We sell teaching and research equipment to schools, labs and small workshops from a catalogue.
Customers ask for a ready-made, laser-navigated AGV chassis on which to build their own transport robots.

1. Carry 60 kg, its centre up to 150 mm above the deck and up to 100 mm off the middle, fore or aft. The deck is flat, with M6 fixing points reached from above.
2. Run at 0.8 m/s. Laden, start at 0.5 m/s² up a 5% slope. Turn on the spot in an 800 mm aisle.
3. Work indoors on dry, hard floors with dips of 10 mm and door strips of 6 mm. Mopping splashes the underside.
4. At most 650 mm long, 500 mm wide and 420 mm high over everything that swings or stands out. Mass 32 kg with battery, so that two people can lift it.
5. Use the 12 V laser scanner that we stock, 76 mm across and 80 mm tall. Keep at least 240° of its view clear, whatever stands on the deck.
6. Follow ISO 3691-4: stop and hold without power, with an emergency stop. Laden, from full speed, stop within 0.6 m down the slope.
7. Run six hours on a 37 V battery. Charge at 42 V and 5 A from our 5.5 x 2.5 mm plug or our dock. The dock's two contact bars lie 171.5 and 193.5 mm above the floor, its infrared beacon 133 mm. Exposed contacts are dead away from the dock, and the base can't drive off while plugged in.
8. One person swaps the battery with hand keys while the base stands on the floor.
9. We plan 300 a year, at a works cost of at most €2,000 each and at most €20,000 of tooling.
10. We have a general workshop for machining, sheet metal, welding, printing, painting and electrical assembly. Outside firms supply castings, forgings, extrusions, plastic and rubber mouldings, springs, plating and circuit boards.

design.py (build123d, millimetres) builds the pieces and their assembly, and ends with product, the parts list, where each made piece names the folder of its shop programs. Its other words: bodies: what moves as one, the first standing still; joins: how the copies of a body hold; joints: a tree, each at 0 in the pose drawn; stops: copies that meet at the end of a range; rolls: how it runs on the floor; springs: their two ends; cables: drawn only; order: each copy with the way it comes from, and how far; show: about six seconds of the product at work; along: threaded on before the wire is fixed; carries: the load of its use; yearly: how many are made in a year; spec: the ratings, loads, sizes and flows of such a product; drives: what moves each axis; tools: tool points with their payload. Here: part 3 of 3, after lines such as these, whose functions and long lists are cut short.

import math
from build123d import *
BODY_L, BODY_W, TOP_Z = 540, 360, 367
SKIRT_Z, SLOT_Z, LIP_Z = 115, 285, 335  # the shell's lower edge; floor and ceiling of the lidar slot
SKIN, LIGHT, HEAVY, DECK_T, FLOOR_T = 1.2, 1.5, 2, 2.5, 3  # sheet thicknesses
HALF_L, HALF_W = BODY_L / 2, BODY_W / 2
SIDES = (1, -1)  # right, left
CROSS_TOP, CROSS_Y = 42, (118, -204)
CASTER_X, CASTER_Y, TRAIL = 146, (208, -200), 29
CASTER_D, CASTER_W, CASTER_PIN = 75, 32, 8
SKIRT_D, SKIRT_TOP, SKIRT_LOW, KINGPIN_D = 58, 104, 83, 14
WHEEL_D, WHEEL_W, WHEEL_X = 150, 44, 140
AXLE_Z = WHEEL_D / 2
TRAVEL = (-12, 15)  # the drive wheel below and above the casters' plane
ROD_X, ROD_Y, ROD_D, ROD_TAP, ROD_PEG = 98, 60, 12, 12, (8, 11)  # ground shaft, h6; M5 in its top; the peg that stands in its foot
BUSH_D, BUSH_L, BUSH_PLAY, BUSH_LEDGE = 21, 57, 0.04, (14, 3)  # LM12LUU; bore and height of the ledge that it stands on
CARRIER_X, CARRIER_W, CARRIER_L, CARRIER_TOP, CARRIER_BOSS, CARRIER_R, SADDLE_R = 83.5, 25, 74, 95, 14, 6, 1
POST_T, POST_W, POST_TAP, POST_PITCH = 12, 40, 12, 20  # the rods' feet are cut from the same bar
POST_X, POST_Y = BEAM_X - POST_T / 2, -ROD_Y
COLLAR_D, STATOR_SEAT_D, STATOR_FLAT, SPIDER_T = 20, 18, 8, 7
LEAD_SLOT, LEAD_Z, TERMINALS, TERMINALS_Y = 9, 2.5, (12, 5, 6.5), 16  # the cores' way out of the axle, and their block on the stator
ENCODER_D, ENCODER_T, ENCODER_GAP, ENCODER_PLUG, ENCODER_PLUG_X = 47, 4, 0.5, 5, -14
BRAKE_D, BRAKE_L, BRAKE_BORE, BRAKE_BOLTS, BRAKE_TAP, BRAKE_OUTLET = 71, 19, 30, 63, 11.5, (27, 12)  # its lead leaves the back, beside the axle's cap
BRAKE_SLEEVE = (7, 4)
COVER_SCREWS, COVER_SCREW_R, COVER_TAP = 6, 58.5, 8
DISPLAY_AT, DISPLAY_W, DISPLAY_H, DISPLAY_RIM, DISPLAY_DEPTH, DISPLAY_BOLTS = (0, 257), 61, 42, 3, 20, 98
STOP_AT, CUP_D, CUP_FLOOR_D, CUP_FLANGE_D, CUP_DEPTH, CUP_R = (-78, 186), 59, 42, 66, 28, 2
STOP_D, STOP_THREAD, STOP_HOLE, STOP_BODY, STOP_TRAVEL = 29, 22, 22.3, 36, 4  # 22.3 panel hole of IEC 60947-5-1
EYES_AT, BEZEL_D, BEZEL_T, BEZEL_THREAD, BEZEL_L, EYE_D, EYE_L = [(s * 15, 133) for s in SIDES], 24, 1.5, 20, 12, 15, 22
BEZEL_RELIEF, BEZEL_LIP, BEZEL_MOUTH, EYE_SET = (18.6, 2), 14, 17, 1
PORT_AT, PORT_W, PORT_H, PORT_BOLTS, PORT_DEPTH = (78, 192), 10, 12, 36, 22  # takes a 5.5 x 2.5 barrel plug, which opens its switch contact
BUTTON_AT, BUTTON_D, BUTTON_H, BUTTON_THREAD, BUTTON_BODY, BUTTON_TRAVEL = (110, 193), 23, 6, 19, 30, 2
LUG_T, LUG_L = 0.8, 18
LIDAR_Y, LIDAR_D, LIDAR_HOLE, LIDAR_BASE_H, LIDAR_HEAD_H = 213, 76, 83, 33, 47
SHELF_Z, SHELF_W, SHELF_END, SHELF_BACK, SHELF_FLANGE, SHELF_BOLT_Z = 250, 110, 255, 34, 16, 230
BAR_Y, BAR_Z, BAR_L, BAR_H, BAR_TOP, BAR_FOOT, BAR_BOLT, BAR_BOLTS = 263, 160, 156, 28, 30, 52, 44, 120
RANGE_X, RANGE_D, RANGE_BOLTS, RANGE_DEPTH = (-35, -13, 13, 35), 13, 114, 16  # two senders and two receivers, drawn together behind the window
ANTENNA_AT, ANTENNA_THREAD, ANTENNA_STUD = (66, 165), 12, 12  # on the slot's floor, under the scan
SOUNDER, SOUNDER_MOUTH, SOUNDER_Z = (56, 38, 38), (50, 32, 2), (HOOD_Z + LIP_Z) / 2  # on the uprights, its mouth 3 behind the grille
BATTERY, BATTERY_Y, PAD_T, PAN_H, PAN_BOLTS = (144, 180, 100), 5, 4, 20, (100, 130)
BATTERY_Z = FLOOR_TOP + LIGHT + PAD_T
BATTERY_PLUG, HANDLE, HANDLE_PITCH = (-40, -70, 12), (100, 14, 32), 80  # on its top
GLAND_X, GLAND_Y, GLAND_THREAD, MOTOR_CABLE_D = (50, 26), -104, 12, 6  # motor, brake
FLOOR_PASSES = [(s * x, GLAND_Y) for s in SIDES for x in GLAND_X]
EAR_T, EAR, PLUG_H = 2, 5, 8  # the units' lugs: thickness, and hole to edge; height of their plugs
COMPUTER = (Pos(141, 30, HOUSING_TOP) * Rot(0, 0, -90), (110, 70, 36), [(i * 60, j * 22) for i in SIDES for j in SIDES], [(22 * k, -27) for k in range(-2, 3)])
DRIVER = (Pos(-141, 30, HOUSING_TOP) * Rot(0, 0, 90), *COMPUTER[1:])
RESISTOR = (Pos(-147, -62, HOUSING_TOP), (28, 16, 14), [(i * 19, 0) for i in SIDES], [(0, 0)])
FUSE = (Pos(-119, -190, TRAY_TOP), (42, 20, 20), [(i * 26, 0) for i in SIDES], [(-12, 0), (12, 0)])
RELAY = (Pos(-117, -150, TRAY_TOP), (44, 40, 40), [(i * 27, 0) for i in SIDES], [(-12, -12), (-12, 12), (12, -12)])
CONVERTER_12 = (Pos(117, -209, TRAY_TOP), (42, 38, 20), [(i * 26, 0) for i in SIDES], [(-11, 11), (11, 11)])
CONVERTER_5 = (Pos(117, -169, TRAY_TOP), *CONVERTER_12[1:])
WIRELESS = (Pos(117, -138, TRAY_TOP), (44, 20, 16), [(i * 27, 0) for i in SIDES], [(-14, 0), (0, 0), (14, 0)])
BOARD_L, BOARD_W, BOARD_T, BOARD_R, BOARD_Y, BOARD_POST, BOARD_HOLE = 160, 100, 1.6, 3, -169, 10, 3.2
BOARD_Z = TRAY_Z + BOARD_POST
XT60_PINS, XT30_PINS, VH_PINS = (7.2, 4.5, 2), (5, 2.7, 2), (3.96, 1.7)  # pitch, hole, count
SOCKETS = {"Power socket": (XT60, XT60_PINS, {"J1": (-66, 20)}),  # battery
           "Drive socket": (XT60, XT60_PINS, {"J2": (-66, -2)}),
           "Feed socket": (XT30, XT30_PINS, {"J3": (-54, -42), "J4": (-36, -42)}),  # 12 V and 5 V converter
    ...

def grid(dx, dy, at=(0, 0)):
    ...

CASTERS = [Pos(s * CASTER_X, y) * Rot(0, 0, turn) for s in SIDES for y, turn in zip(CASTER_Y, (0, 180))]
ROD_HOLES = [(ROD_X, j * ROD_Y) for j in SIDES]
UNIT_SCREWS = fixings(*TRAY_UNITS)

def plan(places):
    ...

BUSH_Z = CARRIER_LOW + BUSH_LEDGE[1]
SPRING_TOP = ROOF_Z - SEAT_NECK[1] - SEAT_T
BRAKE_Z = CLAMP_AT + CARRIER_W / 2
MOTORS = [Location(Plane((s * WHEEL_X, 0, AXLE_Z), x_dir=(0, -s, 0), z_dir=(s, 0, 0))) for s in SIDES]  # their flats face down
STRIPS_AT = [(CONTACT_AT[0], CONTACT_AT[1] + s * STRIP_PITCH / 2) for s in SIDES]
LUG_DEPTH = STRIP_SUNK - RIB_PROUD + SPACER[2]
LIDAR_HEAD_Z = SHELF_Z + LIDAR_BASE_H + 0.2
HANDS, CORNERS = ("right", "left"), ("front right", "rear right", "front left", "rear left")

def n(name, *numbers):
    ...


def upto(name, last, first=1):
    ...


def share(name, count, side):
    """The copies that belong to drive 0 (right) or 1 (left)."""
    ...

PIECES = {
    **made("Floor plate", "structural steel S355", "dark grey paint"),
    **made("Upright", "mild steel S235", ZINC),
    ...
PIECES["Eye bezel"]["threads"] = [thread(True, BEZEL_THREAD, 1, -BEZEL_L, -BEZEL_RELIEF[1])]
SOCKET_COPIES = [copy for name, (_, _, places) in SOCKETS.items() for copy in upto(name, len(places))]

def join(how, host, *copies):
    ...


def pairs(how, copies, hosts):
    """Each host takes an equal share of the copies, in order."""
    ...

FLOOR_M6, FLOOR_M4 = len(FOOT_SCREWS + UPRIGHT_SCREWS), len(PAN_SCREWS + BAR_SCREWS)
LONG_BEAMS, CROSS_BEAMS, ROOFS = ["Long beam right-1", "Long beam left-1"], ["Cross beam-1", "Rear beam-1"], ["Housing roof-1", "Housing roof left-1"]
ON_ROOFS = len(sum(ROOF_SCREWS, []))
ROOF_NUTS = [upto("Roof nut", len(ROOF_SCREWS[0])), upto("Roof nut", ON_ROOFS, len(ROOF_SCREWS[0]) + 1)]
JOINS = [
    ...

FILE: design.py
    *pairs("press", upto("Hood nut", 4), upto("Shell rail", 2)),
    *pairs("press", upto("Payload nut", 6), LONG_BEAMS),
    *pairs("press", upto("Hatch nut", 6), LONG_BEAMS),
    # TIG stitch welds, sanded flush where they show; laps are spot welded, studs by capacitor discharge. The hatch is the jig for the long beams,
    # and the shell for the hood; beams and gusset are welded to the ceiling where they reach its edges
    *join("weld", "Shell-1", "Side panel-1", "Slot floor-1", "Stop cup-1", "Shell rail-2", *upto("Shell bracket", 8, 3), *upto("Weld stud", 8)),
    *join("weld", "Side panel-1", "Slot floor-1", "Shell rail-1", *upto("Shell bracket", 2)),
    *join("weld", "Hood-1", "Deck-1", "Front lip-1", "V wall-1", *upto("Shell rail", 4, 3)),
    *join("weld", "Deck-1", "Front lip-1", *LONG_BEAMS, "Cross beam-1", "Gusset-1"),
    *[[cross, long, "weld"] for cross in CROSS_BEAMS for long in LONG_BEAMS],
    ["Gusset-1", "Cross beam-1", "weld"],
    *join("weld", "Slot ceiling-1", "Front lip-1", "V wall-1", *LONG_BEAMS, "Gusset-1"),
    *pairs("weld", ROOFS, upto("Drive housing", 2)),
    *pairs("weld", upto("Housing foot", 4), upto("Drive housing", 2)),
    # Slides and hub motors: bushes, stators and inner rings slide home and are held by retaining compound
    *pairs("glue", upto("Linear bush", 4), upto("Wheel carrier", 2)),
    *pairs("press", upto("Buffer", 8), upto("Guide rod", 4)),
    *pairs("glue", upto("Stator", 2), upto("Axle", 2)),
    *pairs("glue", upto("Bearing inner ring", 4), upto("Axle", 2)),
    *pairs("press", upto("Bearing outer ring", 4), ["Hub-1", "Hub cover-1", "Hub-2", "Hub cover-2"]),
    *pairs("glue", upto("Magnet ring", 2), upto("Hub", 2)),
    *pairs("overmould", upto("Tyre", 2), upto("Hub", 2)),
    *pairs("glue", upto("Encoder head", 2), upto("Stator", 2)),
    *pairs("glue", upto("Encoder ring", 2), upto("Hub cover", 2)),
    # Trim and electrics
    *pairs("glue", upto("Docking eye", 2), upto("Eye bezel", 2)),
    ["Front window-1", "Shell-1", "glue"],
    ["Window gasket-1", "Sensor bar-1", "glue"],
    ["Battery pad-1", "Battery tray-1", "glue"],
    ["Clamp pad-1", "Battery clamp-1", "glue"],
    ["Display pad-1", "Display bracket-1", "glue"],
    *join("solder", "Motion and power board-1", *SOCKET_COPIES),
]

BODIES, JOINTS, STOPS, SPRINGS, DRIVES = {"frame": []}, [], [], [], []
UP, DOWN, AHEAD, BACK, RIGHT, LEFT = [0, 0, 1], [0, 0, -1], [0, 1, 0], [0, -1, 0], [1, 0, 0], [-1, 0, 0]
for k, (hand, s) in enumerate(zip(HANDS, SIDES)):
    BODIES[f"{hand} carrier"] = [*[f"{name}-{k + 1}" for name in ("Wheel carrier", "Axle cap", "Axle", "Stator", "Encoder head", "Brake")],
                                 *[copy for name in ("Linear bush", "Brake screw", "Bearing inner ring") for copy in share(name, 2, k)], *share("Cap screw", 4, k)]
    BODIES[f"{hand} wheel"] = [*[f"{name}-{k + 1}" for name in ("Hub", "Hub cover", "Tyre", "Magnet ring", "Encoder ring", "Brake disc")],
                               *share("Cover screw", COVER_SCREWS, k), *share("Bearing outer ring", 2, k)]
    JOINTS += [{"name": f"{hand} suspension", "type": "slide", "on": "frame", "moves": f"{hand} carrier", "at": [s * ROD_X, 0, BUSH_Z + BUSH_L / 2], "axis": UP,
                "range": list(TRAVEL), "holds_by": "load"},
               {"name": f"{hand} wheel", "type": "hinge", "on": f"{hand} carrier", "moves": f"{hand} wheel", "at": [s * WHEEL_X, 0, AXLE_Z], "axis": LEFT}]
    STOPS += [{"joint": f"{hand} suspension", "at": end, "between": [copy, buffer]}
              for end, copy, buffer in zip(TRAVEL, (f"Wheel carrier-{k + 1}", f"Linear bush-{2 * k + 1}"), share("Buffer", 4, k))]
    SPRINGS += [{"copy": copy, "from": [f"{hand} carrier", [s * x, s * y, CARRIER_TOP]], "to": ["frame", [s * x, s * y, SPRING_TOP]]}
                for copy, (x, y) in zip(share("Spring", 2, k), ROD_HOLES)]
    # Direct drive: 102 rpm gives 0.8 m/s, and 5 N m give 67 N at each tyre, of the 62 that 96 kg ask at 0.5 m/s2 up a 5% slope: a friction of 0.52 under 120 N.
    # The brakes give 85 N against that slope's 47: with 28 N of rolling resistance, 96 kg stop from 0.8 m/s in 0.27 m on the level and 0.5 m downhill, and stay.
    DRIVES.append({"joint": f"{hand} wheel", "by": [f"Stator-{k + 1}", f"Magnet ring-{k + 1}"], "rated": 5, "peak": 12, "speed": 612, "brake": True})
for k, (corner, place) in enumerate(zip(CORNERS, CASTERS)):
    BODIES[f"{corner} fork"], BODIES[f"{corner} caster"] = n("Caster fork", k + 1), n("Caster wheel", k + 1)
    JOINTS += [{"name": f"{corner} swivel", "type": "hinge", "on": "frame", "moves": f"{corner} fork", "at": [*plan([place])[0], SKIRT_TOP], "axis": UP},
               {"name": f"{corner} caster", "type": "hinge", "on": f"{corner} fork", "moves": f"{corner} caster",
                "at": [*plan([place * Pos(0, TRAIL)])[0], CASTER_D / 2], "axis": LEFT}]
BODIES.update({"lidar head": ["Lidar head-1"], "stop button": ["Stop mushroom-1"], "power button": ["Power plunger-1"]})
JOINTS += [{"name": "lidar scan", "type": "hinge", "on": "frame", "moves": "lidar head", "at": [0, LIDAR_Y, LIDAR_HEAD_Z], "axis": UP},
           {"name": "stop", "type": "slide", "on": "frame", "moves": "stop button", "at": [STOP_AT[0], CUP_DEPTH - HALF_L, STOP_AT[1]], "axis": AHEAD, "range": [0, STOP_TRAVEL]},
           {"name": "power", "type": "slide", "on": "frame", "moves": "power button", "at": [BUTTON_AT[0], -HALF_L, BUTTON_AT[1]], "axis": AHEAD, "range": [0, BUTTON_TRAVEL]}]
DRIVES.append({"joint": "lidar scan", "by": ["Lidar base-1", "Lidar head-1"], "rated": 0.01, "peak": 0.02, "speed": 3600, "brake": False})


def put(copies, way=UP, travel=30):
    return {"put": [copies] if isinstance(copies, str) else copies, "from": way, "travel": travel}


def group(name, first, *steps):
    return {"group": name, "steps": [{"put": [first] if isinstance(first, str) else first}, *steps]}


def housing_steps(k):
    """Builds housing k aside, with its post and its slide, and pushes it into the floor plate's notch. A bench press holds the carrier against the springs' 60 N
    while the rods' feet go on."""
    hand, one, buffers = HANDS[k], k + 1, share("Buffer", 4, k)
    return [
        group(f"{hand} roof", ROOFS[k], put([f"Clamp nut-{one}", *ROOF_NUTS[k]], DOWN, 10)),
        group(f"{hand} carrier", f"Wheel carrier-{one}", put(share("Linear bush", 2, k))),
        group(f"{hand} housing", f"Drive housing-{one}", put(f"@{hand} roof", UP, 160), put(f"Housing foot-{2 * k + 1}", [0, SIDES[k], 0]),
              put(f"Housing foot-{2 * k + 2}", [0, -SIDES[k], 0]), put(f"Post-{one}"), put(share("Post screw", 2, k), DOWN, 15),
              put(share("Guide rod", 2, k), DOWN, 160), put(share("Rod screw", 2, k), UP, 15),
              *[put(copies, DOWN, 160) for copies in (share("Spring seat", 2, k), buffers[1::2], share("Spring", 2, k), f"@{hand} carrier")],
              put(buffers[::2], DOWN), put(share("Rod foot", 2, k), DOWN), put(share("Rod foot screw", 4, k), [-SIDES[k], 0, 0], 15)),
        put(f"@{hand} housing", [SIDES[k], 0, 0], 110),
        put(share("Foot screw", 4, k)),
    ]


def wheel_steps(k):
    """Builds wheel k aside; it goes in, and comes out, from below. Hub and axle are joined in a guided press, which holds the magnets off the stator."""
    hand, out, inward, one = HANDS[k], [SIDES[k], 0, 0], [-SIDES[k], 0, 0], k + 1
    bearing = lambda i: [f"Bearing inner ring-{2 * k + i}", f"Bearing outer ring-{2 * k + i}"]
    return [
        group(f"{hand} hub", f"Hub-{one}", put(f"Tyre-{one}", out, 50), put(bearing(1), inward, 45), put(f"Magnet ring-{one}", inward, 45)),
        group(f"{hand} cover", f"Hub cover-{one}", put(bearing(2), out, 15), put(f"Encoder ring-{one}", out, 15)),
        group(f"{hand} motor", f"Axle-{one}", put(f"Stator-{one}", out, 40), put(f"Encoder head-{one}", inward, 80),
              put(f"@{hand} hub", out, 60), put(f"@{hand} cover", inward, 70), put(share("Cover screw", COVER_SCREWS, k), inward, 15),
              put([f"Brake-{one}", f"Brake disc-{one}"], inward, 55)),
        put(f"@{hand} motor", DOWN, 120),
        put(f"Axle cap-{one}", DOWN),
        put(share("Cap screw", 4, k), DOWN),
        put(share("Brake screw", 2, k), inward, 40),
    ]


ORDER = [
    {"put": ["Floor plate-1"]},
    put(upto("Floor nut M6", FLOOR_M6) + upto("Floor nut M4", FLOOR_M4), DOWN, 10),
    put(upto("Tray standoff", 4), DOWN, 50),
    put(upto("Caster nut", 16), UP, 10),
    put(upto("Cable gland", len(FLOOR_PASSES)), UP, 15),
    put(upto("Gland nut", len(FLOOR_PASSES)), DOWN, 10),
    *housing_steps(0),
    *housing_steps(1),
    *wheel_steps(0),
    *wheel_steps(1),
    *[put([f"Caster {part}-{k}" for part in ("plate", "fork", "wheel")], DOWN) for k in range(1, 5)],
    *[{"put": upto("Caster screw", 8 * (k + 1), 8 * k + 1), "path": [[0, 0, -10], [s * 70, 0, 0]]} for k, s in enumerate(SIDES)],  # in from the side, over the forks
    group("sensor bar", "Sensor bar-1", put("Range sensors-1", BACK, 60), put(upto("Sensor screw", 2), AHEAD, 15), put("Window gasket-1", AHEAD, 10)),
    put("@sensor bar"),
    put("Battery tray-1", UP, 90),
    put(upto("Floor screw", FLOOR_M4)),
    put("Battery pad-1", UP, 90),
    *[group(f"upright {k}", f"Upright-{k}", put([f"Shelf nut-{k}", f"Sounder nut-{k}"], BACK, 20)) for k in (1, 2)],
    *[put(f"@upright {k}", UP, 120) for k in (1, 2)],
    put(upto("Upright screw", 4)),
    put("Lidar shelf-1", AHEAD, 160),
    put(upto("Shelf screw", 2), AHEAD),
    put(["Computer-1", "Motor driver-1", "Braking resistor-1"]),
    put(upto("Roof screw", ON_ROOFS)),
    group("board", "Motion and power board-1", put(SOCKET_COPIES)),
    group("electronics", "Electronics tray-1", put(upto("Unit nut", len(UNIT_SCREWS)) + upto("Board standoff", 6), DOWN, 15),
          put(["Wireless module-1", "Main fuse-1", "Drive relay-1", "Converter 12 V-1", "Converter 5 V-1"]), put(upto("Unit screw", len(UNIT_SCREWS))),
          put("@board"), put(upto("Board screw", 6))),
    put("@electronics", UP, 60),
    put(upto("Tray screw", 4)),
    group("contacts", "Contact block-1", put(upto("Charging strip", 2), BACK, 15), put(upto("Strip screw", 4), AHEAD, 20), put(upto("Terminal spacer", 2), AHEAD, 20),
          put(upto("Ring lug", 2), AHEAD, 10), put(upto("Terminal washer", 2), AHEAD, 10), put(upto("Terminal screw", 2), AHEAD)),
    group("display bracket", "Display bracket-1", put("Display pad-1", BACK, 20)),
    *[group(f"eye {k}", f"Eye bezel-{k}", put(f"Docking eye-{k}", AHEAD, 20)) for k in (1, 2)],
    *[group(f"bracket {k}", f"Shell bracket-{k}", put(f"Shell nut-{k}", UP, 10)) for k in range(1, 9)],
    *[group(f"{hand} rail", f"Shell rail-{k + 1}", put(share("Hood nut", 2, k), DOWN, 10)) for k, hand in enumerate(HANDS)],
    group("side", "Side panel-1", put("@right rail", LEFT), put("@bracket 1", LEFT), put("@bracket 2", LEFT)),
    group("shell", "Shell-1", put(upto("Weld stud", 8), AHEAD), put("Stop cup-1", AHEAD), put("@left rail", RIGHT), *[put(f"@bracket {k}", DOWN) for k in range(3, 9)],
          put("Slot floor-1"), put("@side", RIGHT, 60), put("Front window-1", BACK), put("Antenna-1"), put("Antenna nut-1", DOWN),
          put("@contacts", AHEAD), put(upto("Block screw", 4), AHEAD), put(["Display-1", "Charging socket-1"], AHEAD), put("@display bracket", AHEAD),
          put(upto("Panel screw", 4), AHEAD), put("@eye 1", BACK), put("@eye 2", BACK), put(["Stop switch-1", "Stop mushroom-1"], BACK, 70),
          put(["Power switch-1", "Power plunger-1"], BACK, 40), put(["Stop nut-1", "Power nut-1", *upto("Eye nut", 2)], AHEAD, 40)),
    {"put": ["@shell"], "path": [[0, 0, 3], [0, 4, 0], [0, 0, 250]]},  # lowered a little ahead of its place, and drawn back onto the window's gasket
    put(upto("Shell screw", 8), DOWN, 15),
    put("Sounder-1", UP, 80),
    put(upto("Sounder screw", 2), AHEAD, 15),
    put(["Lidar base-1", "Lidar head-1"], UP, 60),
    put(upto("Lidar screw", 4), DOWN, 20),
    *[group(f"{hand} beam", beam, put(share("Payload nut", 3, k) + share("Hatch nut", 3, k), DOWN, 10), put(share("Deck nut", 2, k), [SIDES[k], 0, 0], 10))
      for k, (hand, beam) in enumerate(zip(HANDS, LONG_BEAMS))],
    group("cross beam", "Cross beam-1", put(share("Deck nut", 2, 2), AHEAD, 10)),
    group("walls", "Hood-1", put(upto("Shell rail", 4, 3), DOWN)),
    group("hood", "Deck-1", put("@cross beam", DOWN), put("Rear beam-1", DOWN), put("@right beam", RIGHT, 90), put("@left beam", LEFT, 90), put("Gusset-1", AHEAD, 60),
          put("Slot ceiling-1", DOWN), put("V wall-1", DOWN), put("@walls", DOWN, 90), put("Front lip-1", AHEAD, 240)),
    # The hood is seated on the shell alone; then its beams are bolted to posts and uprights where they have come to lie
    put("@hood", UP, 90),
    put(upto("Hood screw", 4), UP, 90),
    *[put(copies, way, 30) for way, washers, screws in ((LEFT, share("Deck washer", 2, 0), share("Beam screw", 2, 0)), (RIGHT, share("Deck washer", 2, 1), share("Beam screw", 2, 1)),
                                                        (BACK, share("Deck washer", 2, 2), upto("Deck screw", 2))) for copies in (washers, screws)],
    put("Battery-1", UP, 250),
    group("clamp", "Battery clamp-1", put("Clamp pad-1", DOWN, 40)),
    put("@clamp", UP, 190),
    put(upto("Clamp screw", 2)),
    put("Hatch-1", UP, 10),
    put(upto("Hatch screw", 6), UP, 15),
]


def lead(d, colour, *corners, on="frame", moving=2):
    """A cable from corner to corner, bent at 3.5 diameters. So many of its first points move with the body that it starts on."""
    p = [Vector(c) for c in corners]
    ways = [(b - a).normalized() for a, b in zip(p, p[1:])]
    points = [(p[0], ways[0])]
    for corner, u, v in zip(p[1:], ways, ways[1:]):
        back = 3.5 * d * math.tan(math.radians(u.get_angle(v)) / 2)
        points += [(corner - u * back, u), (corner + v * back, v)]
    points.append((p[-1], ways[-1]))
    return {"d": d, "finish": f"{colour} rubber", "through": [[on if k < moving else "frame", [round(c, 2) for c in at], [round(c, 3) for c in way]] for k, (at, way) in enumerate(points)]}


def over(a, b, z, *by):
    """Up or down from a, level at z by way of these places, and down or up to b."""
    return [a, *[(p[0], p[1], z) for p in (a, *by, b)], b]


def plug(unit, k, dx=0, dy=0):
    place, size, _, plugs = unit
    return tuple((Pos(dx, dy) * place * Pos(*plugs[k], size[2] + PLUG_H)).position)


def pin(ref, dx=0):
    (x, y), size = next((places[ref], size) for size, _, places in SOCKETS.values() if ref in places)
    return (x + dx, y + BOARD_Y, BOARD_Z + BOARD_T + size[2])


def from_wall(at, depth, to, z, run=13, square=False):
    """From a part in the rear wall, up and over to the board; square: along the wall first."""
    y = depth - HALF_L
    return [(at[0], y, at[1]), *over((at[0], y + run, at[1]), to, z, *[(to[0], y + run)] * square)]


def from_strip(at, run, dx, z):
    x, back = at[0] + LUG_L, LUG_DEPTH + 2.5 - HALF_L
    return [(x, back, at[1]), (x + run, back, at[1]), *over((x + run, back + 22, at[1]), pin("J5", dx), z)]


def motor_leads(k, z, lane):
    """Inside the hub, the cores; then out of the hollow axle, in a free loop under the floor and up through the gland. The brake's lead runs beside it."""
    s, on, inside = SIDES[k], f"{HANDS[k]} carrier", lambda *at: (MOTORS[k] * Pos(*at)).position
    sheath, block, (motor, brake), loop = -SPIDER_T, TERMINALS_Y - TERMINALS[1] / 2, [s * x for x in GLAND_X], AXLE_Z + 10
    cores = [lead(1.7, colour, inside(1.1 * i, 1.1 * j, sheath), inside(1.1 * i, 1.1 * j, LEAD_Z + 0.7 - 1.2 * j), inside(2 * i, block, LEAD_Z + 0.7 - 1.2 * j), on=on, moving=4)
             for colour, (i, j) in zip(("yellow", "green", "blue", "grey"), grid(2, 2))]
    outlet = inside(*BRAKE_OUTLET, BRAKE_Z - BRAKE_SLEEVE[1])
    return [*cores, lead(1.7, "grey", inside(-TERMINALS[0] / 2, TERMINALS_Y, 4), inside(ENCODER_PLUG_X + ENCODER_PLUG / 2, TERMINALS_Y, 4), on=on),
            lead(MOTOR_CABLE_D, "black", inside(0, 0, sheath), (s * (GLAND_X[0] - 4), 0, AXLE_Z), *over((motor, GLAND_Y, loop), plug(DRIVER, 4 - k), z, (lane, GLAND_Y), (lane, 0)), on=on),
            lead(3, "black", outlet, (brake, outlet.Y, outlet.Z), *over((brake, GLAND_Y, loop), pin(f"J{14 + k}"), 202), on=on)]


# Supply rails
#   37 V battery, 30 A fuse, 4 mm2: battery > main fuse > board J1. The power button (J11) carries no load: it turns on the board's main MOSFET,
#     which feeds all that follows but the drives' own current.
#   37 V drives, 15 A, 25 A peak, 4 mm2: board J2 > contactor > motor driver. The board first charges the driver through 47 ohm, and closes the
#     contactor only once the bus is up and the mirror contact has shown it open (coil, mirror and bus: J8). The braking resistor hangs on the
#     driver's chopper, which turns it on above 45 V only.
#   37 V brakes, 0.22 A each: board J14, J15. They are released by current, so a flat battery, a blown fuse or the power button applies them.
#     Released from the display, or dragged with 85 N, they let the robot be pushed.
#   The stop button (J7) has two channels, and the controller reads both: one contact feeds the contactor's coil and the precharge, the other the
#     brakes and the driver's enable (J9).
#   12 V, 5 A: board J3 > 12 V converter > computer, and through its ports the lidar and the range sensors.
#   5 V, 3 A: board J4 > 5 V converter > wireless module, whose coaxial lead feeds the passive antenna.
#   5 V, 0.5 A and 3.3 V on the board: controller, inertial sensor, display (J10), eyes (J12), link to the computer (J13).
#   42 V, 5 A charging, 8 A fuse: strips > J5 and socket > J6, each through two blocking diodes side by side, so neither is ever live from the battery.
#     The controller reads both voltages ahead of the diodes. A plug in the socket, live or not, opens its break contact (J17), as a broken lead
#     would: the board then holds the contactor open and the brakes on, whatever the controller asks.
#   37 V sounder, 25 mA: board J16, ahead of the stop button. It sounds before each start, while reversing, and on a fault.
# Each hub motor's three phases (1 mm2, 5 A, 12 A peak), Hall sensors and encoder share one cable to its channel of the driver, which the board
# commands by CAN (J9). Motor and brake cables end in ferrules in plug-in terminals, so they pull through their glands when a wheel is changed.
# Leads that run together are tied into bundles; each is drawn by itself, without the ties
PLUS, MINUS = (s * XT60_PINS[0] / 2 for s in SIDES)
PACK_PLUS, PACK_MINUS = ((BATTERY_PLUG[0] + dx, BATTERY_PLUG[1], BATTERY_Z + BATTERY[2] + BATTERY_PLUG[2]) for dx in (MINUS, PLUS))
SOUNDER_PLUG = (0, CROSS_Y[0] + SOUNDER[2] / 2, SOUNDER_Z - SOUNDER[1] / 2 - PLUG_H)
BEHIND_POST, BEFORE_POST = POST_Y - POST_W / 2 - 12, POST_Y + POST_W / 2 + 6  # the leads to the roofs pass outboard of the posts, and none crosses the battery


def past_post(x):
    return (x, BEHIND_POST), (x, BEFORE_POST)


CABLES = [
    lead(4, "red", *over(PACK_PLUS, plug(FUSE, 1), 292)),
    lead(4, "red", *over(plug(FUSE, 0), pin("J1", PLUS), 214)),
    lead(4, "black", *over(PACK_MINUS, pin("J1", MINUS), 286)),
    lead(4, "red", *over(pin("J2", PLUS), plug(RELAY, 0), 228, (-82, -186))),
    lead(4, "red", *over(plug(RELAY, 1), plug(DRIVER, 1, dy=-3), 250, (-128, BEFORE_POST))),
    lead(4, "black", *over(pin("J2", MINUS), plug(DRIVER, 1, dy=3), 255, *past_post(-134))),
    lead(3, "brown", *over(plug(RESISTOR, 0), plug(DRIVER, 0), 246.5, (-140, -14))),
    lead(3.5, "grey", *over(pin("J8"), plug(RELAY, 2), 221)),
    lead(3, "blue", *over(pin("J9"), plug(DRIVER, 2), 260, *past_post(-140))),
    *motor_leads(0, 276, -158),
    *motor_leads(1, 268, -148),
    lead(3.5, "orange", *over(pin("J3"), plug(CONVERTER_12, 0), 211, (-36, -196))),
    lead(3.5, "orange", *over(pin("J4"), plug(CONVERTER_5, 0), 216, (60, -155))),
    lead(3.5, "yellow", *over(plug(CONVERTER_12, 1), plug(COMPUTER, 4), 250, (124, BEFORE_POST))),
    lead(3, "yellow", *over(plug(CONVERTER_5, 1), plug(WIRELESS, 0), 200)),
    lead(3, "grey", *over(pin("J13"), plug(COMPUTER, 3), 256, *past_post(130))),
    lead(3, "blue", *over(plug(WIRELESS, 1), plug(COMPUTER, 2), 262, (138, BEFORE_POST))),
    lead(3, "black", *over(plug(WIRELESS, 2), (*ANTENNA_AT, SLOT_Z - ANTENNA_STUD), 244, (165, -90), (165, 110))),
    lead(4, "black", *over(plug(COMPUTER, 0), (100, 125, 208), 252), (0, 160, 208), (0, LIDAR_Y, 208), (0, LIDAR_Y, SHELF_Z - PLUG_H)),
    lead(3, "black", *over(plug(COMPUTER, 1), (125, 125, BAR_Z), 258), (0, 170, BAR_Z), (0, BAR_Y - LIGHT - RANGE_DEPTH - PLUG_H, BAR_Z)),
    lead(3.5, "red", *from_wall(STOP_AT, CUP_DEPTH + STOP_BODY, pin("J7"), 234)),
    lead(3, "grey", *from_wall(BUTTON_AT, BUTTON_BODY, pin("J11"), 240)),
    lead(3, "grey", (0, SKIN + DISPLAY_DEPTH + PLUG_H - HALF_L, DISPLAY_AT[1]), (0, -226, DISPLAY_AT[1]), (*pin("J10")[:2], DISPLAY_AT[1]), pin("J10")),
    *[lead(2.5, "grey", *from_wall(at, EYE_SET + EYE_L, pin("J12", 4 * s), 202 - 3 * s, run=9, square=True)) for s, at in zip(SIDES, EYES_AT)],
    lead(3.5, "black", *from_wall((PORT_AT[0] - 2, PORT_AT[1]), PORT_DEPTH, pin("J6"), 246)),
    lead(2.5, "grey", *from_wall((PORT_AT[0] + 3, PORT_AT[1]), PORT_DEPTH, pin("J17"), 222)),
    lead(3, "brown", *over(SOUNDER_PLUG, pin("J16"), 268, (146, SOUNDER_PLUG[1]), (146, BEHIND_POST))),
    lead(3, "red", *from_strip(STRIPS_AT[0], 16, 2.5, 226)),
    lead(3, "black", *from_strip(STRIPS_AT[1], 11, -2.5, 231)),
]

# With its centre 150 above the deck and 100 off the middle, the payload lifts a pair of casters at 1.7 m/s2, and centred at 3.3; the brakes stop it at 1.2.
PAYLOAD = 60
SCAN = 450


def swivels(front, rear):
    return {f"{corner} swivel": rear if k % 2 else front for k, corner in enumerate(CORNERS)}


SCENES = [(0.4, {"power": BUTTON_TRAVEL}), (0.8, {"roll": 90, **swivels(180, 0)}), (1.8, {"roll": 540}), (0.8, {"roll": 450, **swivels(360, 180)}), (1.8, {"roll": 0}),
          (0.4, {"stop": STOP_TRAVEL})]
SHOW = [{"move": {**move, "lidar scan": round(SCAN * sum(s for s, _ in SCENES[:k + 1]))}, "seconds": seconds} for k, (seconds, move) in enumerate(SCENES)]
product = {
    "name": "Laser navigation AGV chassis",
    "yearly": 300,
    "pieces": PIECES,
    "bodies": BODIES,
    "joins": JOINS,
    "joints": JOINTS,
    "stops": STOPS,
    "springs": SPRINGS,
    "drives": DRIVES,
    "tools": [{"on": "Deck-1", "at": [0, 0, TOP_Z], "payload_kg": PAYLOAD}],
    "rolls": {"along": AHEAD, "wheels": [["right wheel", "Tyre-1"], ["left wheel", "Tyre-2"], *[[f"{c} caster", f"Caster wheel-{k + 1}"] for k, c in enumerate(CORNERS)]]},
    "carries": [{"on": ["Deck-1", "Hatch-1"], "newtons": round(9.81 * PAYLOAD)}],
    "cables": CABLES,
    "order": ORDER,
    "show": SHOW,
    "spec": {"size": [BODY_L, BODY_W, TOP_Z], "grams": 36000, "volts": 37, "run_hours": 6},
}
